We build professional floor-cleaning machines and sell them through dealers. They are asking for an autonomous floor scrubber for warehouses, car parks and terminals, where night staff are hard to find.

1. Quantity: 200 a year. This is a premium machine. Reliability counts for more than purchase cost, but tooling must pay back at that volume.
2. In one pass it sweeps at least 1,000 mm wide, scrubs at least 700 mm wide, and dries all that it has wetted.
3. It carries at least 120 L of clean water and has room to take all of it back.
4. It runs on 36 V and works for 4 hours on a charge.
5. It is at most 1,600 mm long in autonomous work, 1,300 mm wide and 1,500 mm high, and weighs at most 400 kg empty.
6. It turns round in an aisle of 1,800 mm, climbs 8° with empty tanks, and crosses 20 mm thresholds on its route.
7. To teach it a site, one operator of up to 1,000 N rides on it and steers by hand, on level floor.
8. It uses our existing dock, which meets the centre of its nose. Two charging contacts, one 43 mm above the other and centred 310 mm above the floor, give up to 50 A. Dirty water is taken at 501 mm. A soft nozzle fills clean water at 790 mm, pointing 21° downward.
9. An emergency stop, or touching an obstacle ahead, must cut drive power and brake the machine even if its computer has failed.
10. Cleaners must change the main scrubbing brushes, empty the debris and open the dirty-water tank without tools.
11. Our trade is sheet metal, welding and assembly. We can't pay for steel tools for body-sized mouldings, and two fitters build each machine.

# The design

**What the brief asks of the structure**

Full of water, the machine weighs about 540 kg, or 5,300 N. I take slightly more than half of that on the rear wheels. The rider stands about 530 mm behind the rear axle. With a 640 mm wheelbase he adds 1,000 × 1,170 / 640 = 1,830 N to the rear and takes 830 N off the front. The rear wheels then carry about 2,400 N each.

**Turning in 1,800 mm**

1. *One front wheel drives and steers through ±90°, and two rear wheels run free.* At full lock the machine pivots about the middle of its rear axle. The nose sweeps 1,028 mm and the squeegee about 590 mm, so it needs 1,620 mm. A 60° lock would need about 2,120 mm. Two driven rear wheels would also pivot, but they need two drives and two brakes.

2. *The bought wheel drive gives 97 N m rated and 260 N m peak on a 250 mm tyre.* An 8° ramp takes 400 × 9.81 × sin 8° = 546 N, plus about 78 N of rolling drag. The wheel gives 97 / 0.125 = 776 N.

3. *A servo steers through an 18-tooth pinion and an 80-tooth gear.* Turning the tyre on the spot takes about 0.7 × 2,650 N × 94 / 4 mm = 44 N m, and the drive is rated at 100 N m. Two taper roller bearings carry the hollow spindle. Dowels in holes reamed after welding set the gear mesh.

4. *The wheel's leads twist along the steering axis.* A cleat under the fork's top plate and a clip on a mast, 830 mm above the floor, leave the motor lead 523 mm of straight run. That is 90° / 0.523 m = 172°/m, and the cable is rated for 180°/m. A slip ring would avoid the twist, but would put wearing contacts in the motor and encoder circuits.

**Scrubbing in the room between the wheels**

5. *Two rollers scrub, each 130 mm in diameter and 790 mm long.* The rear one also throws the grit into a tray, so one deck sweeps and scrubs. Two discs would scrub the same path, but they would need a separate sweeping roller. Two 350 mm side brushes widen the sweep to 1,160 mm.

6. *Each roller has a 750 W motor and a 2:1 toothed belt.* At 850 N on the floor and a friction of 0.3, a roller needs 425 × 0.3 × 0.065 = 8.3 N m. The drive gives 9 N m at 750 rpm.

7. *Springs set the brush pressure, not the actuator's position.* The deck hangs on four parallel links. Its actuator stands on a plate that can rise 40 mm against two springs of 11.4 N/mm. Pressed 15 mm beyond their 4 mm of preload, they give 2 × 11.4 × 19 = 433 N, and the deck's weight gives the rest. The least they can hold is 850 - 2 × 11.4 × 15 = 508 N, or 60%, so half pressure needs springs 4 mm shorter, pressed 19 mm for full pressure. The remaining 21 mm lets the rollers ride over bumps, where a rigid actuator would lift the machine. The deck's end plates stand only 19 mm above the floor, and less as the bristles wear, so the actuator lifts the deck before a 20 mm threshold.

8. *A curved squeegee, 1,015 mm across its rear blade, follows the rollers.* It swings ±10° in turns. Its support wheels are only 46 mm in diameter, so the actuator lifts it before a threshold.

**Water that flows to and from the dock**

9. *The dirty tank lies above the clean tank.* Its floor is at 663 mm, so it empties by gravity into the dock at 501 mm. The clean tank's inlet is at 630 mm, so the nozzle at 790 mm fills it by gravity. Beside the clean tank, at its height, the dirty tank's floor would lie below the dock's inlet and need a pump. The U-shaped clean tank leaves the middle free for the battery.

10. *The dirty tank has an 8 mm wall and hollow ribs, because the turbine draws 18 kPa on it.* That puts 0.018 × π × 330² / 4 = 1,540 N on the hatch area. The lid hangs into the hatch as a dish, which carries this in tension. A flat lid would bend.

11. *The tank hinges at the tail and opens by 35°.* Two gas springs almost balance it when empty, and their locking tubes hold it open.

**Frame and rider**

12. *A welded frame of 5 mm plate and 40 × 40 × 4 tube carries everything.* The axle is a 45 × 5 tube. Just outside its hanger it sees 2,400 N × 148 mm / 5,670 mm³ = 63 MPa, against a yield of 235 MPa. Shocks and fatigue at the hanger's weld are still to be worked out.

13. *The rider's platform folds into the tail.* The machine is about 1,455 mm long with it folded. A fixed step as deep would make it about 1,740 mm. The hand wheel only sends a signal, as it is far from the front wheel.

**Power and stopping**

14. *The battery is 36 V, 200 Ah, or 7.2 kWh.* At full brush pressure I estimate 2.5 kW, and at half pressure 1.8 kW.

15. *A safety relay, not the computer, holds two contactors in series and the brake.* The stop button and the bumper's contact edge each have a two-channel lead to it. The 12 N m brake acts through 30:1 gearing: 12 × 30 / 0.125 = 2,880 N at the tyre, so grip sets the stopping distance.

**Making 200 a year**

- Tanks, lid, door and lower panels: HDPE, rotation moulded. The tools are cheap and the parts hollow, but sizes scatter. The skirt bar therefore has one round hole and one slot.
- Console, fascia and flanks: 3 mm ABS, thermoformed, with draft and trimmed edges.
- Nose panel, turret, camera bezels and belt covers: ABS, injection moulded in small tools.
- Frame and fork: S235, laser cut, bent or sawn, then welded and powder coated.
- Deck: stainless steel 304, because it stays wet.
- Dump spout, handle pads, charge block and cleat: sintered PA12, without tools.
- Bought: wheels, drives, actuators, brushes, battery, turbine, pump and sensors.

**Assembly and service**

1. Weld the frame, ream its dowel holes and coat it.
2. Fit the bumper, clean tank and water units.
3. Thread the wheel's leads through the spindle, then fit the steering, fork and rear wheels.
4. Fit the sprung plate. Build the deck on the bench and hang it on its links.
5. Add the side brushes, squeegee and platform. The squeegee's latch is spot welded to its bare band first, as the heat would scorch the rubber behind it.
6. Fit the electrics, battery and fascia.
7. Fit out the dirty tank on the bench, hinge it on, and add the console.
8. Put in the rollers and tray, snap on the lower panels and lay on the lid.

Hoses and cables to the dirty tank hang in bows or loops that straighten as it opens.

**Check against the brief**

1. Volume: tools are chosen for it; not costed, so their payback is to be worked out before release. Reliability: not shown without an endurance test.
2. Sweeping 1,160 mm and scrubbing 790 mm: met. Drying: to be tested; missed in a turn on the spot, where the rear roller wets from about 235 mm off the pivot and the squeegee dries only from 370 mm. The computer must first shut the water, dry up and lift the deck.
3. Water: designed for 140 L clean and about 170 L dirty; to be measured on the first mouldings.
4. 36 V: met. Four hours: expected at half brush pressure with the shorter springs, but 7.2 / 1.8 = 4.0 leaves no margin, so the draw is to be measured; missed at full pressure, with about three. Four hours at full pressure take 2.5 × 4 = 10 kWh, or about 25 kg more battery, for which the 400 kg leave no room. Question to the buyer: is half pressure enough?
5. About 1,455 × 1,160 × 1,350 mm, and up to 1,490 mm long with the squeegee swung: met. Mass: 400 kg is the design figure, with no margin; to be weighed.
6. Aisle, 1,620 mm: met. Ramp: the force suffices; grip is to be tested. Threshold: missed from standstill, where the rear wheels need a grip of more than 0.8 at the front tyre; with a run-up, to be tested. If it is stopped there, the computer backs it off for a run-up and crosses at a slant, one rear wheel at a time. That lowers the grip needed to about 0.4 × √(1 + (447 / 640)²) = 0.5, as the front tyre must also keep the machine from swinging round the caught wheel; this is to be tested as well. To climb the edge itself, that tyre needs tan 33° = 0.65, so the run-up must carry it over. The lifted deck and squeegee leave a strip uncleaned.
7. Rider: the axle carries him at rest, but isn't yet shown to last; the platform is to be tested. The front wheel is light with a rider aboard, so riding stays on level floor. With the platform down, the computer stops the drive when its inertial unit reads a slope of 2.5°, and then only lets it back off. This is above the arctan (20 / 640) = 1.8° by which a threshold tilts the machine. With a rider and empty tanks, the front tyre carries about 6,300 - 4,800 - 1,370 × 200 / 640 = 1,070 N on level floor. With the machine's weight taken 500 mm up and the rider's 1,200 mm, the slope takes (3,920 × 500 + 1,000 × 1,200) × tan 2.5° / 640 = 216 N off it. To hold 4,920 × sin 2.5° = 215 N, the braked tyre then needs a grip of 215 / 854 = 0.25, which is to be tested. An 8° ramp tilts the machine by 2.5° when the front wheel is 28 / sin 8° = 200 mm up it, 440 mm before the rear wheels follow. Wholly on the ramp, the tyre would carry only 1,070 - 694 = 376 N and need a grip of 685 / 376 = 1.8, so the machine would slide back. With the platform down, the computer therefore keeps it to 0.4 m/s. Even with 376 N on the tyre, a grip of 0.25 and the ramp then hold it back with 376 × (0.25 + tan 8°) = 147 N, and its 502 kg stop within 502 × 0.4² / (2 × 147) = 0.27 m, which leaves 0.17 m for the delay of sensor and brake. This is to be tested too.
8. Dock positions: contacts 43 mm apart about 310 mm, outlet at 501 mm, filler at 790 mm and 21°: met. Charging at 50 A: fused at 63 A; the contacts' heating is to be tested.
9. Stop circuit: to be tested. Touch: missed for an obstacle that passes above or below the bumper, or that meets only a side brush, which reaches 100 mm further out than the contact edge. People can be hit there, so more contact edges on the same relay input must guard the nose up to the turret, the gap under the bumper and a bow round each side brush. They must clear the dock, the foot of a ramp and the view of the scanner, sonars and cameras, and stay within the 1,300 mm width, which leaves 70 mm beside each brush. Their weight must be saved elsewhere, as the 400 kg have no margin.
10. Rollers (thumb screws), tray (lifts out) and tank (loose lid) without tools: met. Side brushes and squeegee blades need a key.
11. No steel tools for body-sized mouldings: met. Fitters' hours: not costed.

Other weak spots are the small margin on cable twist and creep of the dirty tank under vacuum. Both need tests.

**A nose that feels only at bumper height**

The model that follows doesn't have the further contact edges. These edges, the shorter springs, the axle's fatigue sum, the tools' payback, the tests of the slope stop and the threshold crossing, and the buyer's answer on brush pressure hold up its release.

design.py (build123d, millimetres) builds the pieces and their assembly, and ends with product, the parts list, where each made piece names the folder of its shop programs. Its other words: bodies: what moves as one, the first standing still; joins: how the copies of a body hold; joints: a tree, each at 0 in the pose drawn; stops: copies that meet at the end of a range; loops: pins that close a linkage; couples: gears, screws, belts and cables; followers: pushed along until they touch; rolls: how it runs on the floor; springs: their two ends; cables: drawn only; order: each copy with the way it comes from, and how far; show: about six seconds of the product at work; along: threaded on before the wire is fixed; carries: the load of its use; yearly: how many are made in a year; spec: the ratings, loads, sizes and flows of such a product; drives: what moves each axis; tools: tool points with their payload. Part 1 of 7:

FILE: design.py
"""Autonomous three-wheeled scrubber-sweeper. The nose points to -y, its left side to +x; the origin is on the floor under the rear axle."""
import contextlib
import functools
import math

from build123d import *
from build123d.topology import SkipClean


# ---- The skin: one cross-section of two arcs, swept along the five arcs of the profile
JOINT_Z, SILL_Z, NOSE_Y, NOSE_LEAN, SEAM_Y, SEAM_GAP = 663, 123, -985, 8, -757, 2
SPINE = ((950, 17), (410, 58), (2720, 14.5), (308, 60), (800, 24))  # radius and angle, from the nose over the crown to the tail
CROWN_R, CROWN_ANGLE, SHOULDER_R = 980, 17.5, 260
HALF_W = CROWN_R * math.sin(math.radians(CROWN_ANGLE)) + SHOULDER_R * (1 - math.sin(math.radians(CROWN_ANGLE)))
TAIL_Y, HULL_DRAFT = 408, 1.4
SWOOSH = (700, 230, 1188), (1000, -240, 1480), 2  # a sunken band: centre y, z and radius of its floor's front and rear edge, and its depth
WHEEL_SWOOSH = (230, 120, 472), (170, 60, 388), 1.5
SWOOSH_RAMPS, SWOOSH_END_Z = (50, 30), 156

# ---- Tanks
WALL, DIRTY_WALL, EDGE_R, POCKET_R, TANK_DRAFT = 6, 8, 13, 9, 2  # the draft is that of the deep cores
BASE_Z, TAIL_SILL_Z, ARCH_R, PANEL_Y = 305, 160, 152, -89
WELL_X, WELL_Y, CHASE_X, CHASE_Y = 275, 235, 50, 280  # at the floor
SHAFT_X, SHAFT_Y, SHAFT_REAR_Y, VAULT_Y, VAULT_Z = 240, -160, 220, -770, 930  # the dry room under and through the dirty tank, at the foot of each wall
RIB_W, RIB_R, RIB_X, RIBS = 36, 16, 275, ((-650, 970), (-410, 970), (-220, 880), (70, 1040))  # hollow ribs that brace it against the vacuum: y and top
TAIL_RIB, SEAT_RIB = (80, 245, 980), (215, -430, 320, 30)  # x, y and top in its rear wall; x, y, length and depth in the lid's seat
NICHE_X, NICHE_Y, NICHE_Z = 306, 335, 579  # the platform folds into it
BAY_X, BAY_Y, BAY_Z, BAY_R, DIMPLE_Y, DIMPLE_R = 375, -322, 403, 70, -686, 20
GRIP_Y, GRIP_L, GRIP_Z, GRIP_X = -652, 100, 610, -425
LIFT_TAB, LIFT_TAB_X = (84, 27, 3), (-436, -446, -470)  # width, drop and thickness; x of its inner edge, its screws and its face
TUNNEL_X, TUNNEL_L, TUNNEL_Z = 440, 176, 372  # room for the roller motors
LID_X, LID_REAR_Y, LID_BOW_Y, LID_BOW_R, LID_SEAT_Z, GASKET_T = 326, -234, -415, 296, 1088, 4
HATCH_Y, HATCH_D, LID_BULGE = -455, 330, (300, 18)  # the lid hangs into the hatch as a dish, and carries the vacuum in tension
PULL_Y, PULL, PULL_Z = -545, (95, 65, 14), 1146
GROOVE_X, GROOVE_Z, GROOVE_END_X, GROOVE_W, GROOVE_BEND, GROOVE_Y, GROOVE_R = 340, 935, -265, 72, 100, 340, 850
NOTCH_X, NOTCH_Y, NOTCH_Z, DRAIN_NOTCH = 62, 296, 778, (282, 620)
FLANK_SONAR_Y, FLANK_SONAR_Z = -279, 690
SONAR_POCKET, SONAR_WAY_Z = (76, 765), 730  # width and top of the room behind it; the water runs past it and under its conduit
SCOOP_X, SCOOP_Y, SCOOP_L, SCOOP_Z, LEAD_WAY_Z = 402, -48, 104, 936, 996  # room behind a shoulder camera
LEAD_CONDUIT, NOSE_CONDUIT, NOSE_CONDUIT_V = (25, 2, 179), (63, 3, 162), -39  # pipes through the dirty tank: diameter, wall and length
LAMP_WAY_X, LAMP_WAY_Z = 100, 1030
SLAB_WALL, SLAB_R = 4, 7  # lid, door and lower panels

# ---- Covers
COVER_T, COVER_GAP, CORE_DRAFT = 3, 0.6, 0.6
CONSOLE_X, CONSOLE_Y, CONSOLE_Z = 285, -220, 1006
CONSOLE_GAP, CONSOLE_TAPE, TAPE_MARGIN = 2, (20, 3), (5, 1, 4)  # foam seals it to the tank; the tape's distance from its sides, front and tail
FASCIA_Z, FASCIA_CHAMFER = 214, 14
DOCK_Z, DOCK_FLOOR, DOCK_Y, DOCK_DRAFT = 501, (250, 72), -938, 20
FINGER, FINGER_Z, FINGER_Y = (84, 60, 12), 646, -972
SLOT_Y, SLOT_Z, BRUSH_NOTCH = -705, 174, (-700, -682, -580, -520, 147)
PANEL_X, DOOR_X = 454, 440  # inner faces
FLANK_TILT, FLANK_FOOT_X, FLANK_RISE = 19, 473.7, 5.2
FLANK_FRONT, FLANK_TOP, FLANK_REAR = ((-416, -6), (-290, 236), (-88, 489)), (60, 472), ((205, 411), (205, 368), (10, 185), (-194, -6))  # its outline, as seen along its draw
FLANK_SCREWS = ((-388, 686), (-204, 686), (-315, 821), (-108, 786), (-222, 932), (6, 888), (-60, 1110), (89, 1092), (186, 1042))
NOSE_TILT, NOSE_FLOOR, NOSE_R, NOSE_L, NOSE_TOP_W, NOSE_LIP = 21, (-887, 814), 106, 268, 124, 2.5
PORT, PORT_V, FLAP_W, FLAP_T, HOOD_V, BROW_V = (132, 66), -46, 53, 2, 52, 129  # filler flap, camera hood and upper window, up the nose panel
HOOD_W, HOOD_TILT, HOOD_TOP = 75, 34, (86, 90, 16)
FUNNEL_D, FILLER_D, FILLER_V, SCREW_WELL = 54, 10.6, -56, 14  # the dock's soft nozzle seats in a funnel, whose floor falls to the filling hose
ISLAND, ISLAND_Y, ISLAND_H = (450, 440, 130), 14, 7
LIDAR_Y, TURRET_SEAT_Z, TURRET_TOP_Z = -98, 1199, 1281
TURRET_FOOT, TURRET_HEAD = (226, 168), (148, 136)
SCREEN, SCREEN_AT, SCREEN_TILT = (264, 168), (0, 122, 1175), 14
HAND_WHEEL_AT, HAND_WHEEL_TILT = (-196, 160, 1148), 19
LIDAR_PCD, BOSS = 88, (8.4, 17)
HAND_WHEEL_D, SPINNER_R, SPINNER_D, SPINNER_STUD = 135, 48, 30, 16
COLUMN_D, COLUMN_NECK, COLUMN_DEPTH, COLUMN_BODY, COLUMN_HOLES = 20, 32, 40, (50, 52), 38  # the steering sensor under the hand wheel
BRACKET_T, BRACKET_X, BRACKET_Z, BRACKET_HOLES = 6, (-222, -211, -120), 965, ((-198, -133), (980, 1035))  # it stands on the tank's rear wall
CONSOLE_SCREWS, CONSOLE_TAIL_SCREWS = ((270, -205), (270, -17), (270, 180)), (258, 1020)  # x and y on top; x and z at the tail
STOP_BUTTON, KEY_SWITCH, PUSH_BUTTONS, SWITCH_D = (195, -51), (-196, 28), ((196, 95), (196, 165)), 22  # 22 mm panel switches, IEC 60947-5-1
SWITCH_DISH, KEY_BOW = 44, (24, 35)
LIDAR_D, LIDAR_CAP_Z, HEIGHT = 112, 1329, 1350
HANDLE_X, HANDLE_Y, HANDLE_SPAN, HANDLE_RISE, HANDLE_D, HANDLE_BEND = 308, 152, 150, 45, 14, 21
HANDLE_PAD, HANDLE_STUD = (36, 7), 14  # wedges that steady its feet on the curved tank
FRONT_LIGHT, FRONT_LIGHT_Z, REAR_LIGHT, REAR_LIGHT_Z, LIGHT_T = (864, 28), 610, (520, 30), 1046, 3
SONAR, SONAR_STEM, NOSE_SONAR, CORNER_SONAR, TAIL_SONAR = (58, 26, 6), 12, (193, 532), (-781, 531), (211, 480)
BEACON_D, BEACON_Z, FASCIA_SCREW, DOCK_PLATE, DOCK_SCREW_X = 34, 397, (-774, 441), (222, 60, 4), 70
CHARGE_BAR, CHARGE_Z, CHARGE_PITCH, CHARGE_SCREW_X, CHARGE_BOSS = (106, 22, 10), 310, 43, 35, 6
CHARGE_POST, POST_SPIGOT, POST_THREAD, POST_VENT, LUG_T, LUG_L = (14, 20), (8, 4), 19, 5, 2, 32  # a copper post takes each bar's current to its cable lug
CAMERA, CAMERA_SINK, CAMERA_SCREW_X, BEZEL = (64, 24, 20), 12, 22, (78, 38, 8)
HINGE_X, HINGE_Y, HINGE_W, HINGE_T, LEAF_L, DOME_OPEN = 220, 412, 76, 3, 34, 35
NECK_D, NECK_WALL, NECK_Y, NECK_L, NECK_TILT = 60, 5, 348, 62, 35
DRAIN_D, DRAIN_LIFT, DRAIN_FOOT_AT, DRAIN_END_X, DRAIN_CLIPS = 45, 28, (333, 691), -215, ((GROOVE_X, 825), (200, GROOVE_Z))
HOSE_BORE, INLET_Z, INLET_L, ELBOW_R, TURBINE_Y, BASKET, BASKET_T, BASKET_Y = 38, 1040, 80, 30, -530, (200, 130, 64), 1, -280
STANDPIPE_D, FLOAT_D, CAGE_D, CAGE_Y, CAGE_Z, FLOAT_SEATS = 50, 50, 62, -57, (20, 87), (30, 40)  # the ball rests in the lower hole, and shuts the upper one
STRUT_FOOT, STRUT_HEAD, STRUT_X, STRUT_EYE, STRUT_PLATE = (180, 335), (-120, 800), 231, 25, (90, 40)  # y and z
DUMP_Y, DUMP_L, SPOUT_D, SPOUT_R, SPOUT_TOP, SPOUT_FLANGE = -812, 100, 44, 34, 558, (92, 56, 6)  # the dirty tank empties through its floor and the nose, into the dock
LEVEL_STRIP = (20, 290, 5)

# ---- Frame
PLATE, FRAME_X, FRAME_FRONT, FRAME_TAIL, WAIST_X, WAIST_Y = 5, 452, -935, 330, 294, -104
RAIL, RAIL_WALL, RAIL_X, RAIL_Y, BRACE_Y = 40, 4, 130, (-810, 225), 95
FRAME_Z, RAIL_Z = BASE_Z - PLATE, BASE_Z + RAIL
FRONT_PLATE_X, FRONT_PLATE_Y, MOTOR_WINDOW, POST_D = 400, -857, (165, 440, 166), 16
BUMPER, BUMPER_WALL, BUMPER_Z, BUMPER_Y, BUMPER_PROUD, BUMPER_SWEEP, EDGE_D = (25, 50), 2, 150, -1008, 12, 56, 28
CORNER_PLATE = (394, -851.2), (438, -712)  # x and y of its ends; it shuts the slot over the bumper
SHELF_Z, SCANNER_Y, SCANNER_D, TIE_HOLE = 172, -950, 42, (330, 190, 10)
SKIRT_X, SKIRT_Y, SKIRT_Z, SKIRT_BAR, SKIRT_WALL = 482, (-368, -160), (5, 121), 25, 2
SKIRT_SLOT, SKIRT_ACCESS = 5, 14  # the rear screw's travel along the bar, which takes up the moulded panel's shrinkage; the holes that the heads pass
DECK_GATE = (-462, -124, 240)  # the tray, rollers and belts come out here once the lower panel is pulled off
PANEL_STUD_AT, STUD_GROMMET, STUD_BALL = ((-690, 270), (-150, 270), (-500, 168)), 12, 10  # it snaps on with ball studs in rubber grommets
FRAME_STUB, EXHAUST_AT = (45, 2, 400), (62, 180)  # the air leaves through this riser and the base plate
SKIRT_BAR_Y, POST_L = (SKIRT_Y[0] + 4, SKIRT_Y[1] - 4), FASCIA_SCREW[1] + 12 - BASE_Z
PLATFORM_X, PLATFORM_Y, PLATFORM_Z, PLATFORM_PIVOT, PLATFORM_NOTCH, STOP_BLOCK = 292.5, (337, 373), (167, 573), (352, 215), (204, 310), 20
PLATFORM_CORNER, PLATFORM_PAD, PLATFORM_PAD_AT = 30, (96, 62, 3), (215, 181)
PEDAL_AT, PEDAL_BASE, PEDAL_PIVOT, TREADLE_Z, PLATFORM_SENSOR_AT = (-130, 410), (80, 140, 8), (60, 16), (20, 24), (-250, 430)
TAIL_HOOD_X, TAIL_HOOD_Y, TAIL_HOOD_Z, TAIL_HOOD_T = 85, 392, 140, 4
PIN_D, PIN_GRIP, PIN_HOLE, BUSH_D, BUSH_FLANGE, CLIP_T, SIDE_PLAY = 12, 12, 12.2, 14, 1, 1.1, 0.5  # every pivot
STOP_PIN = (16, 12)

# ---- Wheels and steering
WHEEL_R, WHEEL_W, WHEEL_X, WHEEL_HUB, COVER_R, CAP_D, CAP_H = 136, 74, 410, 58, 115, 70, 8  # WHEEL_X is the inner face
AXLE_D, AXLE_WALL, AXLE_X, WHEEL_BEARING, WHEEL_SPACER = 45, 5, 384, (30, 62, 16), 14  # bearings 6206
STEER_Y, DRIVE_R, DRIVE_W, DRIVE_BODY, GEARBOX_X, DRIVE_MOTOR_X = -640, 125, 94, 120, -150, 175
FORK_T, FORK_X, FORK_Z, FORK_PCD, HEAD_PCD, HEAD_FLANGE = 10, 55, 272, 76, 116, 12
STEER_BEARING, LOWER_BEARING_Z, HEAD_Z, HEAD_D, SPINDLE_BORE = (40, 68, 19), 304, (294, 385), 84, 24  # bearings 32008
MODULE, GEAR_TEETH, PINION_TEETH, BACKLASH, GEAR_Z, FLAG_R, BRIDGE_Z = 2.5, 80, 18, 0.15, (390, 406), 80, 420
SERVO_Y, SERVO_SHAFT, GEAR_HUB, GEAR_TOP, GEAR_PLAY = STEER_Y + MODULE * (GEAR_TEETH + PINION_TEETH) / 2, 16, (50, 62), 422, 0.03
DOWEL = (6, 12)  # the head and the bridge are dowelled to holes that are reamed in one jig after welding: this sets the mesh
PINION_HUB, PINION_LEAD, PINION_Z = 34, 2, (GEAR_Z[0] - 12, GEAR_Z[0] - 2, GEAR_Z[1] + 2)
GEAR_KEY, KEYSEAT, GEAR_KEYWAY, PINION_KEYWAY = (8, 7, 34), 4, STEER_BEARING[0] / 2 + 3.3, (5, SERVO_SHAFT / 2 + 2.3)  # to DIN 6885
WHEEL_LEADS = {  # diameter; x of its terminal and y of its groove in the cleat; x and y from the steering axis in the spindle's foot, and in the mast's clip
    "brake": (5, 108, -10.5, (4, -7), (5.7, -2.9)), "motor": (12, 127, 0, (-5, 0), (-2.7, -1.3)), "encoder": (6, 108, 10.5, (2, 8.4), (5.4, 2.6))}
CLEAT, CLEAT_X, CLEAT_HOLES, CLEAT_SQUEEZE, FORK_EAR = (58, 16, 11), 80, 42, 0.4, 15  # two halves grip these leads under an ear of the fork plate
LEAD_CLIP, LEAD_CLIP_TAB, LEAD_CLIP_Z = (17, 23, 15), (24, 1.6), 830  # bore, outside and width; reach to its screw, and thickness
MAST_X, MAST_FLANGE, MAST_ARM = (-8, 40, 68), 30, 24  # x of its arm's tip and of its post's two edges

# ---- Cleaning gear
BRUSH_X, BRUSH_Y, BRUSH_D, BRUSH_HUB_D, BRUSH_HUB_Z, TUFTS = 405, -632, 350, 100, (72, 106), 30
BRUSH_LIFT, BRUSH_WEAR = 40, 10  # up from the floor, and down as the tufts wear
CARRIER_Z, GUIDE_X, GUIDE_PITCH, GUIDE_D = 176, -161, 108, 16
DECK_Y, DECK_Z, DECK_X, ROLLER_Y, ROLLER_D, ROLLER_L = -312, 160, 397, 68, 130, 790  # the deck stands raised
DECK_DROP, DECK_PRESS, ROLLER_WEAR, DECK_FLOAT = 100, 15, 15, 40  # down until new bristles bend by 5; on against the springs; on as the bristles wear; the springs' whole travel
DECK_LIFT = DECK_DROP + DECK_PRESS + ROLLER_WEAR
FLOAT_PLATE, FLOAT_POST_X, SLEEVE_D, SLEEVE_FLANGE, LINEAR_BEARING = (176, 60, 8), 62, 20, (34, 5), (64, 6)  # the actuator rides on this plate
SPRING_WIRE, SPRING_D, SPRING_COILS, SPRING_FREE, SPRING_L = 4, 30, 13, 118, 114  # 11.4 N/mm each: with the deck's weight, 850 N on the floor
HOOD_T, HOOD_Y, HOOD_Z, DECK_END_Y, WATER_X = 3, (-140, 177.5), (-35, 74), (-143, 186), 140
SPRAY_D, SPRAY_WALL, SPRAY_Y, JET_D, NIPPLE_X, NIPPLE_TILT = 14, 1.5, -48, 1.5, 110, 70
TRAY_T, TRAY_Y, TRAY_H, TRAY_PLAY, TRAY_SILL, TRAY_TAB = 1.5, (137, 173), 65, 1.5, 4, (30, 16)  # 1.6 L; it is lifted over the sill and drawn out to the right
MOTOR_D, MOTOR_L, MOTOR_RISE, PULLEY_TEETH, BELT_PITCH, BELT_X, BELT_W = 110, 225, 132, (24, 48), 5, 417, 15  # 5MGT
MOTOR_SLOT, BELT_COVER, BELT_COVER_T, BELT_COVER_EARS = 4, (43, 26, 35), 2, ((-99, 44), (0, 165), (-117, -12))
HUB_KEY, HUB_KEYSEAT, HUB_PLAY = (6, 6, 14), 3.5, 1  # to DIN 6885
ROLLER_BEARING, HUB_D, HUB_END, DRIVE_PIN_X = (20, 42, 12), 28, 365, 380  # bearings 6004
LINK_X, LINK_FRAME_Y, LINK_FRAME_Z, LINK_RUN, LINK_RISE, LINK_W, LIFT_PIN_Z = 200, -625, (132, 210), 150, 65, 32, 262
BEAM_R, BEAM_CENTRE_Y, BEAM_ANGLE, BEAM, BEAM_Z, BLADE_T, BAND_T = 1090, -742, 27.1, (40, 25), 58, 4, 2
BAND_ANGLES, KNOB_ANGLE, CASTOR_ANGLE, CASTOR_Y, CASTOR_D, GUARD_ANGLE, GUARD = (3, 10, 17, 24), 7.7, 21, 375, 46, 26, (72, 18)
CASTOR_TRAIL, CASTOR_HEAD, CASTOR_STEM, CASTOR_CRANK, NUT_H = 15, (52, 56, 62), 38, 21, 6.8  # two nuts set each castor's height, by 10 as the blades wear
LATCH, LATCH_ANGLE = (60, 18, 8), 22
ARM_X, ARM_PIVOT_Z, ARM_PIN, ARM_STROKE, SWING_Y, SWING, SWING_STOP_R = 60, 200, (190, 150), 32, 130, 10, 60  # the rear wheels leave no more swing
ARM_WEB_Y, ARM_FLOAT, ARM_WINDOW, BLADE_GIVE = (70, 215), 8, (31, 58), 3  # the lift pin drops clear, and the squeegee sinks by its weight onto its castors
SUCTION_D, SUCTION_TILT, SUCTION_L, STUB_TUBE, CHASE_HOLE_Y = 32, 25, 60, (40, 2), 250
BAND_Z, BLADE_Z, BAND_EDGES = BEAM_Z - 13, (0, BEAM_Z - 1), (BEAM_Z - BEAM[1] - 1, BEAM_Z - 1)
BLADE_NOTCH, NOTCH_ANGLES = (6, 12), [4 * (k - 6.5) for k in range(14)]
ROD_D, TANG, PISTON_Z, ACTUATOR_FLANGE = 24, 6, 10, 5  # linear actuators
BOSS_D, BOSS_FLANGE, OUTLET_THREAD = 24, 4, (16.66, 1.337)  # G3/8, ISO 228
OUTLET_Y, OUTLET_Z, WATER_Z, PUMP_Y, VALVE_Y, WATER_FOOT = 240, 205, 245, 145, 60, 5.5

# ---- Electrics
BATTERY, BATTERY_Y, PANEL_T, ELECTRICS_X, ELECTRICS_Z, EAR, EAR_T = (380, 330, 290), -20, 5, 270, 650, 14, 5
FRAME_GROMMET, PANEL_GROMMET, HOSE_GROMMET, EDGE_LEAD_X, CHARGE_WAY = 24, 30, 60, -100, (62, 343)
SWITCH_PANEL_Y, SWITCH_PANEL_Z, SWITCH_PANEL_T = (-730, -390), (424, 642), 6
BOARD, BOARD_HOLES, BOARD_Z, BOARD_T, STANDOFF = (140, 90), (130, 80), 410, 1.6, 8
BOARD_PLUGS = {"supply": (-50, 30), "computer": (-50, -30), "pump": (-14, -32), "valve": (8, -32), "light": (30, -32), "coil": (52, -32)}
UNITS = {  # width, height and depth; place on its panel; sockets
    "Computer": ((170, 120, 60), (-170, 430), 15), "Traction drive": ((170, 120, 64), (170, 430), 8),
    "Steering drive": ((90, 64, 36), (220, 598), 7), "Brush drive": ((110, 64, 46), (112, 598), 7), "Lift drive": ((110, 64, 36), (-105, 598), 9), "Safety relay": ((100, 64, 60), (-217, 598), 10),
    "Branch fuses": ((110, 64, 40), (330, -808), 5), "Minus bar": ((116, 40, 30), (212, -808), 7), "Converter": ((80, 64, 32), (-205, -808), 6), "Modem": ((56, 64, 30), (-300, -808), 3),
    "Fuse block": ((70, 36, 40), (-650, 606), 0), "Isolator": ((70, 64, 56), (-520, 590), 0),
    "Main contactor": ((64, 48, 52), (-500, 464), 0), "Second contactor": ((64, 48, 52), (-610, 464), 0), "Charge contactor": ((64, 48, 52), (-650, 528), 0),
    "Sensor hub": ((284, 80, 34), (0, 0), 17)}
FLOOR_UNITS = ("Branch fuses", "Minus bar", "Converter", "Modem")  # these stand on the base plate

# ---- Fasteners
PITCH = {3: 0.5, 4: 0.7, 5: 0.8, 6: 1, 8: 1.25, 10: 1.5}
SEAT_PRESS, SHAFT_PRESS, SLIDE_FIT, KEY_PLAY = 0.02, 0.01, 0.02, 0.04  # bearing seats in a housing (N7), on a turning shaft (k5) and on a sliding one (g6); a key (h9)
BUSH_PRESS, CAP_PRESS, PUSH_FIT = 0.05, 0.07, 0.06  # over size: a bush, a wheel cap, an insert
CLEAR = {3: 3.4, 4: 4.5, 5: 5.5, 6: 6.6, 8: 9, 10: 11}
INSERT, INSERT_ROOM = {5: (8, 15, 13), 8: (12, 19, 16)}, 1.5  # diameter, length and thread; each sits in a closed boss, whose hole is so much deeper
WELD_BOSS, BOSS_SINK = {5: (20, 20), 8: (20, 24)}, 0.8  # diameter and length of a tank's bosses, for one drill and one spin tool; the insert stands so much proud, and takes the screw's pull
RIVET_NUT = (11, 17)  # M8, in tube and sheet


# ======== Helpers
sin = lambda degrees: math.sin(math.radians(degrees))
cos = lambda degrees: math.cos(math.radians(degrees))
tan = lambda degrees: math.tan(math.radians(degrees))
tilt = lambda origin, degrees: Plane(origin, x_dir=(1, 0, 0), z_dir=(0, sin(degrees), cos(degrees)))
level = lambda z: Plane.XY.offset(z)
side = lambda x: Plane.YZ.offset(x)  # sketches in y and z, looking to the left
across = lambda y: Plane.XZ.offset(-y)  # sketches in x and z, looking forward
UP, DOWN, LEFT, RIGHT, FORWARD, BACK = (0, 0, 1), (0, 0, -1), (1, 0, 0), (-1, 0, 0), (0, -1, 0), (0, 1, 0)
FOOT = (Align.CENTER, Align.CENTER, Align.MIN)


def facing(point, way):
    """A place whose z axis looks that way."""
    return Plane(point, x_dir=(0, 1, 0) if abs(way[0]) > 0.9 else Vector(1, 0, 0) - Vector(way) * way[0], z_dir=way).location


def mirrored(place):
    flip, plane = lambda v: Vector(-v.X, v.Y, v.Z), Plane(place)
    return Plane(flip(plane.origin), x_dir=-flip(plane.x_dir), z_dir=flip(plane.z_dir)).location


both = lambda *places: [*places, *map(mirrored, places)]


def drill(places, d, depth, above=0):
    """Round holes down from each place, in the part that is being built."""
    with Locations(*[at * Pos(0, 0, -depth) for at in places]):
        Cylinder(d / 2, depth + above, align=FOOT, mode=Mode.SUBTRACT)


def block(x, y, z, mode=Mode.ADD):
    """A box between these limits, in the part that is being built."""
    with Locations((sum(x) / 2, sum(y) / 2, sum(z) / 2)):
        Box(abs(x[1] - x[0]), abs(y[1] - y[0]), abs(z[1] - z[0]), mode=mode)


def column(plane, outline, depth):
    return extrude(plane * outline, amount=depth, dir=plane.z_dir, mode=Mode.PRIVATE)


def merge(solids, mode=Mode.ADD):
    """As add, but every panel of the dome stays a face of its own."""
    with SkipClean():
        add(solids, mode=mode, clean=False)


def sharp_edges(part, over=25):
    """Edges at which two faces meet at more than that angle."""
    met = {}
    for face in part.faces():
        for edge in face.edges():
            met.setdefault(edge, []).append(face)
    return [e for e, faces in met.items() if len(faces) == 2 and faces[0].normal_at(e @ 0.5).get_angle(faces[1].normal_at(e @ 0.5)) > over]


def prism(plane, outline, depth, grow=0, radius=POCKET_R):
    """A cutter with a round floor edge, standing on the plane; grow makes it larger all round."""
    with BuildPart() as cutter:
        with BuildSketch(plane.offset(-grow)):
            add(outline)
            if grow:
                offset(amount=grow)
        extrude(amount=depth + grow)
        fillet(cutter.faces().sort_by(Axis(plane.origin, plane.z_dir))[0].edges(), radius + grow)
    return cutter.part


def rounded(centre, length, width, radius):
    with BuildSketch() as outline:
        with Locations(centre):
            SlotOverall(length, width) if 2 * radius >= width else RectangleRounded(length, width, radius)
    return outline.sketch


def disc(d, centre=(0, 0)):
    with BuildSketch() as outline:
        with Locations(centre):
            Circle(d / 2)
    return outline.sketch


def mesa(plane, outline, slope, depth, inset=0):
    """A flat top on the plane, with walls that fall away from it at the slope."""
    with BuildPart() as pad:
        with BuildSketch(plane.offset(-inset)):
            add(outline)
            if inset:
                offset(amount=-inset * tan(slope / 2))
        extrude(amount=-depth)
        draft([f for f in pad.faces() if abs(f.normal_at().dot(plane.z_dir)) < 0.5], plane.offset(-inset), 90 - slope)
    return pad.part


def flared(foot, outline, height, angle=1):
    """A solid that stands on its outline, and widens upward by its draft."""
    return mesa(Plane(foot, x_dir=LEFT, z_dir=DOWN), outline, 90 - angle, height)


def rounded_polygon(corners):
    """A sketch through (a, b) or (a, b, radius)."""
    with BuildSketch() as outline:
        with BuildLine():
            Polyline(*[c[:2] for c in corners], close=True)
        make_face()
        for a, b, radius in (c for c in corners if len(c) > 2):
            fillet(outline.vertices().sort_by_distance((a, b))[0], radius)
    return outline.sketch


def pad(plane, outline, depth, mode=Mode.ADD):
    """Extrudes a sketch from a plane, in the part that is being built."""
    extrude(plane * outline, amount=depth, dir=plane.z_dir, mode=mode)


def rod(d, z0, z1, at=Pos(), mode=Mode.ADD):
    with Locations(at * Pos(0, 0, min(z0, z1))):
        Cylinder(d / 2, abs(z1 - z0), align=FOOT, mode=mode)


def bore(d, z0, z1, at=Pos()):
    rod(d, z0, z1, at, Mode.SUBTRACT)


def cored(d, z0, z1, at=Pos()):
    """A moulded hole of d at its top; it widens downward by the core pin's draft."""
    with Locations(at * Pos(0, 0, z0)):
        Cone(d / 2 + (z1 - z0) * tan(CORE_DRAFT), d / 2, z1 - z0, align=FOOT, mode=Mode.SUBTRACT)


def rims(builder, *circles):
    """The round edges about the z axis at these (diameter, z)."""
    found = builder.edges().filter_by(GeomType.CIRCLE)
    return [e for e in found if any(abs(2 * e.radius - d) + (e.arc_center - Vector(0, 0, z)).length < 0.004 for d, z in circles)]


def strip(points, t, radius=None):
    """Section of a bent sheet about its middle line; the inner radius is one thickness unless given."""
    with BuildSketch() as section:
        with BuildLine():
            FilletPolyline(*points, radius=(radius or t) + t / 2)
        trace(line_width=t)
    return section.sketch


def box_section(w, h, wall):
    with BuildSketch() as section:
        RectangleRounded(w, h, 2 * wall)
        RectangleRounded(w - 2 * wall, h - 2 * wall, wall, mode=Mode.SUBTRACT)
    return section.sketch


def round_ended(*circles):
    """The outline that a band takes round two circles, each (x, y, radius)."""
    (a, ra), (b, rb) = [(Vector(x, y), r) for x, y, r in circles]
    way, lean = (b - a).normalized(), math.degrees(math.acos((ra - rb) / (b - a).length))
    one, other = way.rotate(Axis.Z, lean), way.rotate(Axis.Z, -lean)
    with BuildSketch() as outline:
        with BuildLine():
            ThreePointArc(a + one * ra, a - way * ra, a + other * ra)
            Line(a + other * ra, b + other * rb)
            ThreePointArc(b + other * rb, b + way * rb, b + one * rb)
            Line(b + one * rb, a + one * ra)
        make_face()
    return outline.sketch


def mirror_of(part):
    with BuildPart() as twin:
        merge(part.mirror(Plane.YZ))
    return twin.part


half = lambda *corners: Plane.XZ * rounded_polygon(corners)  # of a round piece, through (radius, z)
symmetric = lambda *corners: rounded_polygon([*corners, *[(-c[0], *c[1:]) for c in corners[::-1]]])
each = lambda places, pattern: [at * step for at in places for step in pattern]
lifted = lambda places, height: each(places, [Pos(0, 0, height)])
pair = lambda pitch, z=0: [Pos(-pitch / 2, 0, z), Pos(pitch / 2, 0, z)]
grid = lambda dx, dy, z=0: each(pair(dx, z), [Pos(0, -dy / 2), Pos(0, dy / 2)])
ring = lambda d, count, z=0, start=0: [Rot(0, 0, start + 360 * k / count) * Pos(d / 2, 0, z) for k in range(count)]
turned_over = lambda places: each(places, [Rot(180, 0, 0)])
within = lambda frame, places: each([frame.inverse()], places)


# ======== The skin
def half_section(inset):
    """The two arcs from the middle to the flank, as three points each: (across, inward)."""
    crown = lambda a: ((CROWN_R - inset) * sin(a), CROWN_R - (CROWN_R - inset) * cos(a))
    cx, cy = (CROWN_R - SHOULDER_R) * sin(CROWN_ANGLE), CROWN_R - (CROWN_R - SHOULDER_R) * cos(CROWN_ANGLE)
    shoulder = lambda a: (cx + (SHOULDER_R - inset) * sin(a), cy - (SHOULDER_R - inset) * cos(a))
    return [crown(a) for a in (-CROWN_ANGLE, 0, CROWN_ANGLE)], [shoulder(a) for a in (CROWN_ANGLE, 50, 90)]


def bow(inset, y=0, way=1):
    """Draws the section from flank to flank, with its middle at y, and gives the end of its left half."""
    crown, shoulder = half_section(inset)
    for arc in (crown, shoulder, [(-a, b) for a, b in shoulder]):
        ThreePointArc(*[(a, y + way * b) for a, b in arc])
    return shoulder[-1][0], y + way * shoulder[-1][1]


@functools.cache
def dome(inset=0):
    """The white dome, from a little under the joint; inset gives the surface that lies so far inside it."""
    out = lambda a: Vector(0, -cos(a), sin(a))
    lean, arcs = NOSE_LEAN - 2, [(SPINE[0][0], SPINE[0][1] + 2), *SPINE[1:-1], (SPINE[-1][0], SPINE[-1][1] + 2)]
    point = Vector(0, NOSE_Y, JOINT_Z) + (out(lean) - out(NOSE_LEAN)) * SPINE[0][0]
    with BuildSketch() as section:
        with BuildLine():
            x, depth = bow(inset)
            Line((x, depth), (-x, depth))
        make_face()
    faces, core = [], []
    for radius, angle in arcs:
        centre = point - out(lean) * radius
        plane = Plane(point, x_dir=LEFT, z_dir=Vector(LEFT).cross(-out(lean)))
        faces += Solid.revolve(plane * section.face(), angle, Axis(centre, RIGHT)).solids()
        core.append([centre + out(a) * (radius - depth) - Vector(x, 0, 0) for a in (lean, lean + angle / 2, lean + angle)])
        lean += angle
        point = centre + out(lean) * radius
    with BuildPart() as body:
        with BuildSketch(side(-x)):
            with BuildLine():
                for arc in core:
                    ThreePointArc(*[(p.Y, p.Z) for p in arc])
                first, last = core[0][0], core[-1][-1]
                Polyline((first.Y, first.Z), (first.Y, 560), (last.Y, 560), (last.Y, last.Z))
            make_face()
        extrude(amount=2 * x)
        add(faces)
    return body.part


def hull_outline(inset):
    with BuildSketch() as outline:
        with BuildLine():
            (x, front), (_, rear) = bow(inset, NOSE_Y - 2), bow(inset, TAIL_Y, -1)
            Line((x, front), (x, rear))
            Line((-x, front), (-x, rear))
        make_face()
    return outline.sketch


@functools.cache
def hull(inset=0):
    """The dark body under the joint: the same section at nose and tail, drafted outward to the sill."""
    return mesa(level(JOINT_Z), hull_outline(inset), 90 - HULL_DRAFT, JOINT_Z - SILL_Z + 20)


def seat(body, start, way, x_dir=LEFT):
    """The place where a line from inside leaves a body, facing outward."""
    point, out = max(body.find_intersection_points(Axis(start, way)), key=lambda hit: hit[0].dot(Vector(way)))
    return Plane(point, x_dir=Vector(x_dir) - out * out.dot(Vector(x_dir)), z_dir=out).location


def swoosh(front, rear, depth, inset):
    """Cutters for a sunken band between two circles, on both flanks. Its front ramp is so long that the mould draws off it."""
    floor, run_in, run_out = HALF_W - depth - inset, SWOOSH_RAMPS[0] / depth, SWOOSH_RAMPS[1] / depth
    with BuildPart() as band:
        with Locations(facing((floor, *front[:2]), LEFT)):
            Cone(front[2], front[2] + 3 * depth * run_in, 3 * depth, align=FOOT)
        with Locations(facing((floor - 1, *rear[:2]), LEFT)):
            Cone(rear[2] + run_out, rear[2] - 4 * depth * run_out, 4 * depth + 1, align=FOOT, mode=Mode.SUBTRACT)
        block((400, 600), (-800, 400), (60, 1100), Mode.INTERSECT)
    left = band.part.rotate(Axis((HALF_W, 0, JOINT_Z), BACK), -HULL_DRAFT)
    return [left, left.mirror(Plane.YZ)]


hull_swooshes = lambda inset: swoosh(*SWOOSH, inset) + swoosh(*WHEEL_SWOOSH, inset)
NOSE_PLANE = tilt((0, *NOSE_FLOOR), NOSE_TILT - 90)
FLANK_PLANE = Plane((FLANK_FOOT_X, 0, JOINT_Z), x_dir=BACK, z_dir=(cos(FLANK_TILT), 0, sin(FLANK_TILT))).offset(FLANK_RISE)
SCREEN_PLANE, HAND_WHEEL_PLANE = tilt(SCREEN_AT, SCREEN_TILT), tilt(HAND_WHEEL_AT, HAND_WHEEL_TILT)


def lid_outline(grow=0):
    with BuildSketch() as outline:
        with Locations((0, LID_REAR_Y + grow)):
            Rectangle(2 * (LID_X + grow), LID_REAR_Y - LID_BOW_Y + LID_BOW_R + 2 * grow, align=(Align.CENTER, Align.MAX))
        fillet(outline.vertices().group_by(Axis.Y)[0], LID_BOW_R + grow)
        fillet(outline.vertices().group_by(Axis.Y)[-1], 22 + grow)
    return outline.sketch


def teardrop(grow=0):
    """Outline of the nose panel, about the centre of its round end."""
    top, corner = NOSE_L - NOSE_R, 28
    reach, ear = NOSE_R + grow, Vector(NOSE_TOP_W / 2 - corner, top - corner)
    slope = math.atan2(ear.Y, ear.X) - math.acos((NOSE_R - corner) / ear.length)
    out = Vector(math.cos(slope), math.sin(slope))
    cheek, temple, brow = out * reach, ear + out * (corner + grow), Vector(ear.X, top + grow)
    with BuildSketch() as outline:
        with BuildLine():
            Line(cheek, temple)
            RadiusArc(temple, brow, -(corner + grow))
            mirror(about=Plane.YZ)
            Line(brow, (-brow.X, brow.Y))
            ThreePointArc((-cheek.X, cheek.Y), (0, -reach), cheek)
        make_face()
    return outline.sketch


def hose_groove(w):
    """Cutter for the L-shaped bed of the drain hose. Its level run is a ledge, open above so that the mould draws"""
    half = GROOVE_W / 2
    corners = [(GROOVE_X + half, 590, 20), (GROOVE_X + half, 1150, 20), (GROOVE_END_X, 1150, 20), (GROOVE_END_X, GROOVE_Z - half, 20), (GROOVE_X - half, GROOVE_Z - half, GROOVE_BEND - half), (GROOVE_X - half, 590, 20)]
    with BuildPart() as cutter:
        with BuildSketch(across(500)):
            add(rounded_polygon(corners))
            if w:
                offset(amount=w)
        extrude(amount=400)
        bore(2 * (GROOVE_R - w), 500, 1200, Pos(0, GROOVE_Y - GROOVE_R))
        fillet([e for e in sharp_edges(cutter.part) if e.center().Y < 450], POCKET_R + w)
    return cutter.part


def side_cutter(corners, half_width, w, lean=0):
    """A cutter through the corners (y, z, radius), with every edge round; a negative radius is a hollow corner. Its sides lean in from the joint upward."""
    with BuildPart() as cutter:
        with BuildSketch(side(-half_width - 30)) as profile:
            Polygon(*[c[:2] for c in corners], align=None)
            for y, z, radius in corners:
                fillet(profile.vertices().sort_by_distance((y, z))[0], abs(radius))
            if w:
                offset(amount=w)
        extrude(amount=2 * (half_width + 30), dir=LEFT)
        for way in (1, -1):
            split(bisect_by=Plane((way * half_width, 0, JOINT_Z), z_dir=(way * cos(lean), 0, sin(lean))).offset(w), keep=Keep.BOTTOM)
        fillet(sharp_edges(cutter.part), 12 + w)
    return cutter.part


drawn_in = lambda z, foot=JOINT_Z: (z - foot) * tan(TANK_DRAFT)


def rib(centre, size, top, w):
    """A blade of the lower mould, which leaves a hollow rib in the dirty tank."""
    with BuildPart() as blade:
        add(mesa(level(top), rounded(centre, *size, RIB_R + 1), 90 - TANK_DRAFT, top - 600, -w))
        fillet(blade.edges().group_by(Axis.Z)[-1], RIB_R + w)
    return blade.part

def well(y, half_width, radius, w):
    """A core that is drawn upward out of the clean tank; it ends at y."""
    return flared((0, y - 600, BASE_Z - 1), rounded((0, 0), 2 * (half_width + w), 2 * (600 + w), radius + w), 400, TANK_DRAFT)


@functools.cache
def dirty_tank_body(w):
    """The outside of the dirty tank (w = 0), or the room inside its wall."""
    low, top, (tail_x, tail_y, tail_top), (seat_x, seat_y, seat_l, seat_depth) = 560, 1300, TAIL_RIB, SEAT_RIB
    vault = side_cutter([(VAULT_Y + drawn_in(low), low, 30), (SHAFT_REAR_Y - drawn_in(low), low, 30), (SHAFT_REAR_Y - drawn_in(top), top, 30), (SHAFT_Y + drawn_in(top, VAULT_Z), top, 30),
                         (SHAFT_Y, VAULT_Z, -30), (VAULT_Y + drawn_in(VAULT_Z), VAULT_Z, 30)], SHAFT_X, w, TANK_DRAFT)
    sonar_pocket = prism(side(SCOOP_X), rounded((FLANK_SONAR_Y, SONAR_POCKET[1] - 100), SONAR_POCKET[0], 200, 20), 200, w)
    with BuildPart() as tank:
        add(dome(w))
        split(bisect_by=level(JOINT_Z + 0.2 + w))
        add([vault, sonar_pocket, sonar_pocket.mirror(Plane.YZ),
             *[rib((0, y), (2 * RIB_X, RIB_W), z, w) for y, z in RIBS],
             *[rib((way * tail_x, tail_y - 50), (RIB_W, 100), tail_top, w) for way in (1, -1)],
             prism(level(LID_SEAT_Z), lid_outline(1.5), 150, w),
             *[prism(level(LID_SEAT_Z - seat_depth), rounded((way * seat_x, seat_y), RIB_W, seat_l, RIB_R + 1), 60, w, RIB_R) for way in (1, -1)],
             prism(NOSE_PLANE, teardrop(-NOSE_LIP), 150, w),
             prism(level(LAMP_WAY_Z), rounded((LAMP_WAY_X, 260), 40, 160, 16), 200, w),  # for the rear light's lead
             hose_groove(w),
             *[prism(level(SCOOP_Z), rounded((way * (SCOOP_X + 100), SCOOP_Y), 200, SCOOP_L, 18), 300, w) for way in (1, -1)],
             prism(across(NOTCH_Y).reverse(), rounded((0, 0), 2 * NOTCH_X, 2 * NOTCH_Z, 20), 200, w)], mode=Mode.SUBTRACT)
        fillet(sharp_edges(tank.part, 20), EDGE_R - 0.95 * w)  # the powder builds up in the corners
    return tank.part


@functools.cache
def clean_tank_body(w):
    """The outside of the U-shaped clean tank (w = 0), or the room inside its wall."""
    under = side_cutter([(-900, 60, 20), (500, 60, 20), (500, NICHE_Z, 20), (NICHE_Y, NICHE_Z, 20), (NICHE_Y, BASE_Z, -20), (-900, BASE_Z, 20)], NICHE_X, w)
    with BuildPart() as tank:
        add(hull(w))
        block((-600, 600), (SEAM_Y + SEAM_GAP / 2 + w, 600), (TAIL_SILL_Z + w, JOINT_Z - w), Mode.INTERSECT)
        add([under,
             prism(side(-600), rounded((PANEL_Y - 500, BASE_Z - 200), 1000, 400, 12), 1200, w),
             well(WELL_Y, WELL_X, 40, w),
             well(CHASE_Y, CHASE_X, 30, w),
             prism(across(DRAIN_NOTCH[0]).reverse(), rounded((GROOVE_X, -DRAIN_NOTCH[1] - 100), GROOVE_W, 200, 28), 200, w),
             prism(side(HALF_W - 22), disc(2 * DIMPLE_R, (DIMPLE_Y, BAY_Z)), 100, w),
             prism(level(TUNNEL_Z).reverse(), rounded((0, -DECK_Y), 2 * TUNNEL_X, TUNNEL_L, 24), 200, w),
             prism(side(BAY_X), rounded((BAY_Y - 300, BAY_Z + 200), 600, 400, BAY_R), 200, w),
             prism(side(GRIP_X).reverse(), rounded((GRIP_Y, -GRIP_Z - 100), GRIP_L, 200, 20), 200, w)], mode=Mode.SUBTRACT)
        drill([facing((600, 0, WHEEL_R), LEFT)], 2 * (ARCH_R + w), 1200)
        fillet(sharp_edges(tank.part), EDGE_R - w)
        add(hull_swooshes(w), mode=Mode.SUBTRACT)
    return tank.part


def slab(outline, inner_x, w, styled=True):
    """A double-walled side panel, from its flat back out to the skin."""
    with BuildPart() as panel:
        with BuildSketch(side(inner_x + w)):
            add(outline)
            if w:
                offset(amount=-w)
        extrude(amount=80)
        add(hull(w), mode=Mode.INTERSECT)
        run_out = Plane((HALF_W + (JOINT_Z - SWOOSH_END_Z) * tan(HULL_DRAFT) - w, 0, SWOOSH_END_Z), z_dir=(1, 0, 0.15))
        fillet(sharp_edges(panel.part), SLAB_R - w)
        add([split(band, run_out, mode=Mode.PRIVATE) for band in hull_swooshes(w)[::2 if styled else 4]], mode=Mode.SUBTRACT)
    return panel.part


@functools.cache
def lower_panel_body(w):
    front, top, (y0, y1, y2, y3, notch) = SEAM_Y + SEAM_GAP / 2, BASE_Z - 1, BRUSH_NOTCH
    with BuildSketch() as outline:
        add(rounded_polygon([(front, top), (front, FASCIA_Z), (SLOT_Y, FASCIA_Z, 19), (SLOT_Y, SLOT_Z, 19), (front, SLOT_Z), (front, SILL_Z), (y0, SILL_Z), (y1, notch, 20), (y2, notch, 60), (y3, SILL_Z, 60), (PANEL_Y - 1, SILL_Z), (PANEL_Y - 1, top, 12)]))
        with Locations((0, WHEEL_R)):
            Circle(ARCH_R, mode=Mode.SUBTRACT)
    return slab(outline.sketch, PANEL_X, w)


@functools.cache
def door_body(w):
    front, rear, low = SEAM_Y + SEAM_GAP / 2, BAY_Y - 1, BAY_Z + 0.2
    return slab(rounded_polygon([(front, JOINT_Z - 1), (front, low), (rear, low, BAY_R), (rear, JOINT_Z - 1)]), DOOR_X, w, False)


@functools.cache
def lid_body(w):
    (d, sag), foot = LID_BULGE, LID_SEAT_Z + GASKET_T
    radius = (d * d / 4 + sag * sag) / (2 * sag)
    with BuildPart() as dish:
        with Locations((0, HATCH_Y, foot - sag + radius)):
            Sphere(radius - w)
        split(bisect_by=level(foot + w + 1), keep=Keep.BOTTOM)
    with BuildPart() as lid:
        with BuildSketch(level(foot + w)):
            add(lid_outline(-w))
        extrude(amount=150)
        add(dome(w), mode=Mode.INTERSECT)
        add(prism(level(PULL_Z), rounded((0, PULL_Y), *PULL), 100, w, 6), mode=Mode.SUBTRACT)
        fillet(sharp_edges(lid.part), SLAB_R + 1 - w)
        add(dish.part)
    return lid.part


@functools.cache
def fascia_body(t):
    """The fascia as a solid: its outside (t = 0), or the face that lies on the forming tool."""
    with BuildPart() as nose:
        heel_z, top_z = FASCIA_Z + FASCIA_CHAMFER + t * tan(22), JOINT_Z + 40
        add(mesa(level(top_z), hull_outline(t + 40 * tan(HULL_DRAFT)), 90 - HULL_DRAFT, top_z - heel_z))
        add(mesa(level(heel_z), hull_outline(t - (JOINT_Z - heel_z) * tan(HULL_DRAFT)), 135, 60))
        fillet([e for e in nose.edges() if abs(e.center().Z - heel_z) < 0.1], 8 - t)
        split(bisect_by=across(SEAM_Y + 15))
        for z, way in ((JOINT_Z + 6, 1), (FASCIA_Z - 6, -1)):  # drafted run-offs beyond the trim lines
            split(bisect_by=Plane((0, NOSE_Y, z), z_dir=(0, sin(5), -way * cos(5))))
        add(mesa(across(DOCK_Y).reverse(), rounded((0, -DOCK_Z), *DOCK_FLOOR, 36), 90 - DOCK_DRAFT, 90, -t), mode=Mode.SUBTRACT)
        fillet([e for e in sharp_edges(nose.part, 55) if abs(e.center().Z - DOCK_Z) < 70 and abs(e.center().X) < 200 and e.center().Y < DOCK_Y - 20], 8 - t)
        fillet([e for e in sharp_edges(nose.part, 55) if abs(e.center().Y - DOCK_Y - t) < 0.1], 5 + t)
        add(mesa(across(FINGER_Y).reverse(), rounded((0, -FINGER_Z - FINGER[1] / 2 - 8), *FINGER), 52, 40, -t), mode=Mode.SUBTRACT)
    return nose.part


def plinth(plane, outline, slope, depth, t):
    with BuildPart() as raised:
        add(mesa(plane, outline, slope, depth, t))
        fillet(raised.faces().sort_by(Axis(plane.origin, plane.z_dir))[-1].edges(), 6 - t)
    return raised.part


@functools.cache
def console_body(t):
    proud = CONSOLE_GAP + COVER_T - t
    with BuildPart() as island:
        add(mesa(level(TURRET_SEAT_Z + 10), rounded((0, ISLAND_Y), *ISLAND), 80, 200, t))
        add(dome(-proud - ISLAND_H), mode=Mode.INTERSECT)
        fillet([e for e in sharp_edges(island.part) if e.center().Z > CONSOLE_Z + 20], 8 - t)
    with BuildPart() as console:
        add(dome(-proud))
        block((-CONSOLE_X - 12, CONSOLE_X + 12), (CONSOLE_Y - 12, 500), (CONSOLE_Z - 10, 1300), Mode.INTERSECT)
        merge(island.part)
        merge(plinth(level(TURRET_SEAT_Z), rounded((0, LIDAR_Y), TURRET_FOOT[0] + 6, TURRET_FOOT[1] + 6, 90), 48, 22, t))
        merge(plinth(SCREEN_PLANE, rounded((0, 0), SCREEN[0] + 8, SCREEN[1] + 8, 14), 54, 34, t))
        merge(plinth(HAND_WHEEL_PLANE, disc(52), 54, 24, t))
    return console.part


# The camera hood of a flank panel: a point on each facet, and the way that the facet looks
POD_FACE = Plane((471, -58, 997), x_dir=(0.58, 0.79, 0), z_dir=(0.79, -0.58, -0.2))
POD_FACETS = [((494, -20, 1000), (1, 0.03, 0)), (POD_FACE.origin, POD_FACE.z_dir), ((490, -30, 1056), (0.27, 0.1, 0.96)), ((494, 4, 1000), (0.8, 0.58, 0.12)),
              ((492, -10, 956), (0.8, 0.1, -0.55)), ((488, -48, 1050), (0.6, -0.52, 0.6))]
POD_SLANT = 16
POD_PLANE = Plane(POD_FACE.location * Pos(-2, 0, 0) * Rot(0, 0, POD_SLANT))


@functools.cache
def flank_body(t):
    proud = COVER_GAP + COVER_T - t
    with BuildPart() as hood:
        block((340, 540), (-220, 300), (860, 1130))
        for point, way in POD_FACETS:
            split(bisect_by=Plane(point, z_dir=way).offset(-t), keep=Keep.BOTTOM)
        fillet([e for e in hood.edges() if e.center().X > 345 and -215 < e.center().Y < 295 and 865 < e.center().Z < 1125], 14 - t)
    with BuildPart() as flank:
        add(dome(-proud))
        split(bisect_by=FLANK_PLANE.offset(-9))
        merge(split(hood.part, FLANK_PLANE.offset(-9), mode=Mode.PRIVATE))
    return flank.part


def flank_outline():
    with BuildSketch() as outline:
        with BuildLine():
            ThreePointArc(*FLANK_FRONT)
            ThreePointArc(FLANK_FRONT[-1], FLANK_TOP, FLANK_REAR[0])
            Line(*FLANK_REAR[:2])
            ThreePointArc(*FLANK_REAR[1:])
            Line(FLANK_REAR[-1], FLANK_FRONT[0])
        make_face()
        fillet(outline.vertices().sort_by(Axis.Y)[-3:], 18)
    return outline.sketch


# ======== Places. A screw's place is the face under its head, looking out; holes are drilled down from it.
STEER = Pos(0, STEER_Y)
DRIVE = facing((0, STEER_Y, DRIVE_R), LEFT)
WHEELS = [facing((WHEEL_X, 0, WHEEL_R), LEFT), facing((-WHEEL_X, 0, WHEEL_R), RIGHT)]
BRUSHES = [Pos(BRUSH_X, BRUSH_Y), Pos(-BRUSH_X, BRUSH_Y) * Rot(0, 0, 180)]
DECK = Pos(0, DECK_Y, DECK_Z)
DECK_ENDS = [DECK, DECK * Rot(0, 0, 180)]  # the left end drives the front roller, the right end the rear one
BEAM_AT = Pos(0, BEAM_CENTRE_Y)
on_beam = lambda angle, z, out=0: Rot(0, 0, -angle) * Pos(0, BEAM_R + out, z)
on_deck_end = lambda x, y, z=0: facing((x, y, z), LEFT)
on_dome = lambda start, way, inset=0: seat(dome(inset), start, way)
on_shaft = lambda way, y, z: facing((way * (SHAFT_X - drawn_in(z)), y, z), (-way * cos(TANK_DRAFT), 0, -sin(TANK_DRAFT)))
on_shaft_rear = lambda x, z: facing((x, SHAFT_REAR_Y - drawn_in(z), z), (0, -cos(TANK_DRAFT), -sin(TANK_DRAFT)))
on_well = lambda way, y, z: facing((way * (WELL_X + drawn_in(z, BASE_Z - 1)), y, z), (-way * cos(TANK_DRAFT), 0, sin(TANK_DRAFT)))

# Frame and steering
TANK_SCREWS = both(*[facing((360, y, FRAME_Z), DOWN) for y in (-720, -455, -135)])
PANEL_STUDS = [facing((PANEL_X, y, z), RIGHT) for y, z in PANEL_STUD_AT]
SKIRT_BAR_AT = Pos(SKIRT_X - SKIRT_BAR / 2, 0, SILL_Z - SKIRT_BAR / 2)
SKIRT_SCREWS = [facing((0, y, SKIRT_BAR / 2 - SKIRT_WALL), DOWN) for y in (-340, -190)]
RISER = Pos(*EXHAUST_AT, BASE_Z)
BUMPER_SCREWS = both(*[facing((x, FRONT_PLATE_Y + PLATE, SHELF_Z - 32), BACK) for x in (110, 320)])
SCANNER = Pos(0, SCANNER_Y, SHELF_Z)
SCANNER_SCREWS = pair(56, 4)
HEAD_SCREWS = turned_over(ring(HEAD_PCD, 6, FRAME_Z))
FORK_SCREWS = turned_over(ring(FORK_PCD, 6, FORK_Z, 30))
CHEEK_HOLES = [Rot(0, 0, angle) * Pos(73, 0) for angle in (10, 50, 130, 170)]
CHEEKS = [DRIVE * Pos(0, 0, FORK_X), DRIVE * Rot(0, 180, 0) * Pos(0, 0, FORK_X)]
BRIDGE_SCREWS = both(*[Pos(RAIL_X, STEER_Y + y, RAIL_Z + PLATE) for y in (-30, 155)])
HEAD_DOWELS, BRIDGE_DOWELS = ring(HEAD_PCD, 2, FRAME_Z, 30), both(Pos(RAIL_X, 62, RAIL_Z - RAIL_WALL))
SERVO = Pos(0, SERVO_Y, BRIDGE_Z + PLATE)
SERVO_SCREWS = turned_over(ring(70, 4, -PLATE, 45))
LIMIT_SWITCHES = pair(2 * FLAG_R, BRIDGE_Z + PLATE)
STEER_STOPS = [Rot(0, 0, angle) * Pos(0, -FLAG_R, BRIDGE_Z - STOP_PIN[1]) for angle in (-103, 103)]
FLAG = Pos(0, -FLAG_R, GEAR_Z[1])
PINION_SET_SCREW = facing((-SERVO_SHAFT / 2 - 8, 0, PINION_Z[0] + 5), RIGHT)
CLEAT_AT, CLEAT_SCREWS = Pos(CLEAT_X, 0, FORK_Z - CLEAT[2]) * Rot(0, 0, 90), turned_over(pair(CLEAT_HOLES, -CLEAT[2]))
LEAD_CLIP_AT, LEAD_CLIP_SCREW = Pos(0, 0, LEAD_CLIP_Z), facing((LEAD_CLIP_TAB[0], LEAD_CLIP[1] / 2 - LEAD_CLIP_TAB[1], 0), FORWARD)

# Lifts, brushes and deck
BRUSH_LIFTS = each(BRUSHES, [Pos(GUIDE_X, 0, BASE_Z)])
BRUSH_REACH = BASE_Z + PISTON_Z + BRUSH_WEAR - CARRIER_Z - PLATE
FLOAT_AT = Pos(0, DECK_Y, BASE_Z)
DECK_LIFT_AT, ARM_LIFT_AT = FLOAT_AT * Pos(0, 0, FLOAT_PLATE[2]), Pos(-ARM_X - 2.5 - TANG / 2, ARM_PIN[0], BASE_Z)
ACTUATOR_SCREWS, GUIDE_SCREWS = grid(40, 40, ACTUATOR_FLANGE), ring(38, 4, LINEAR_BEARING[1], 45)
FLOAT_POSTS, SPRING_SEAT = each([FLOAT_AT], pair(2 * FLOAT_POST_X)), FLOAT_PLATE[2] + sum(LINEAR_BEARING)
GUIDES = each(BRUSH_LIFTS, [Pos(0, way * GUIDE_PITCH / 2) for way in (-1, 1)])
CARRIER_SCREWS = turned_over([Pos(GUIDE_X, way * GUIDE_PITCH / 2, CARRIER_Z) for way in (-1, 0, 1)])
GEARMOTOR_SCREWS = grid(56, 56, CARRIER_Z + PLATE)
END_X = DECK_X + PLATE
DRIVE_END, IDLE_END, MOTOR_END = on_deck_end(END_X, -ROLLER_Y), on_deck_end(END_X + PLATE, ROLLER_Y), on_deck_end(DECK_X, 0, MOTOR_RISE)
HOUSING_SCREWS, MOTOR_SCREWS = ring(64, 3, PLATE, 90), ring(85, 4, PLATE, 45)
ROLLER_DOOR_SCREWS = [on_deck_end(END_X + PLATE, y, z) for y, z in ((124, 58), (20, 60), (-7, -22))]
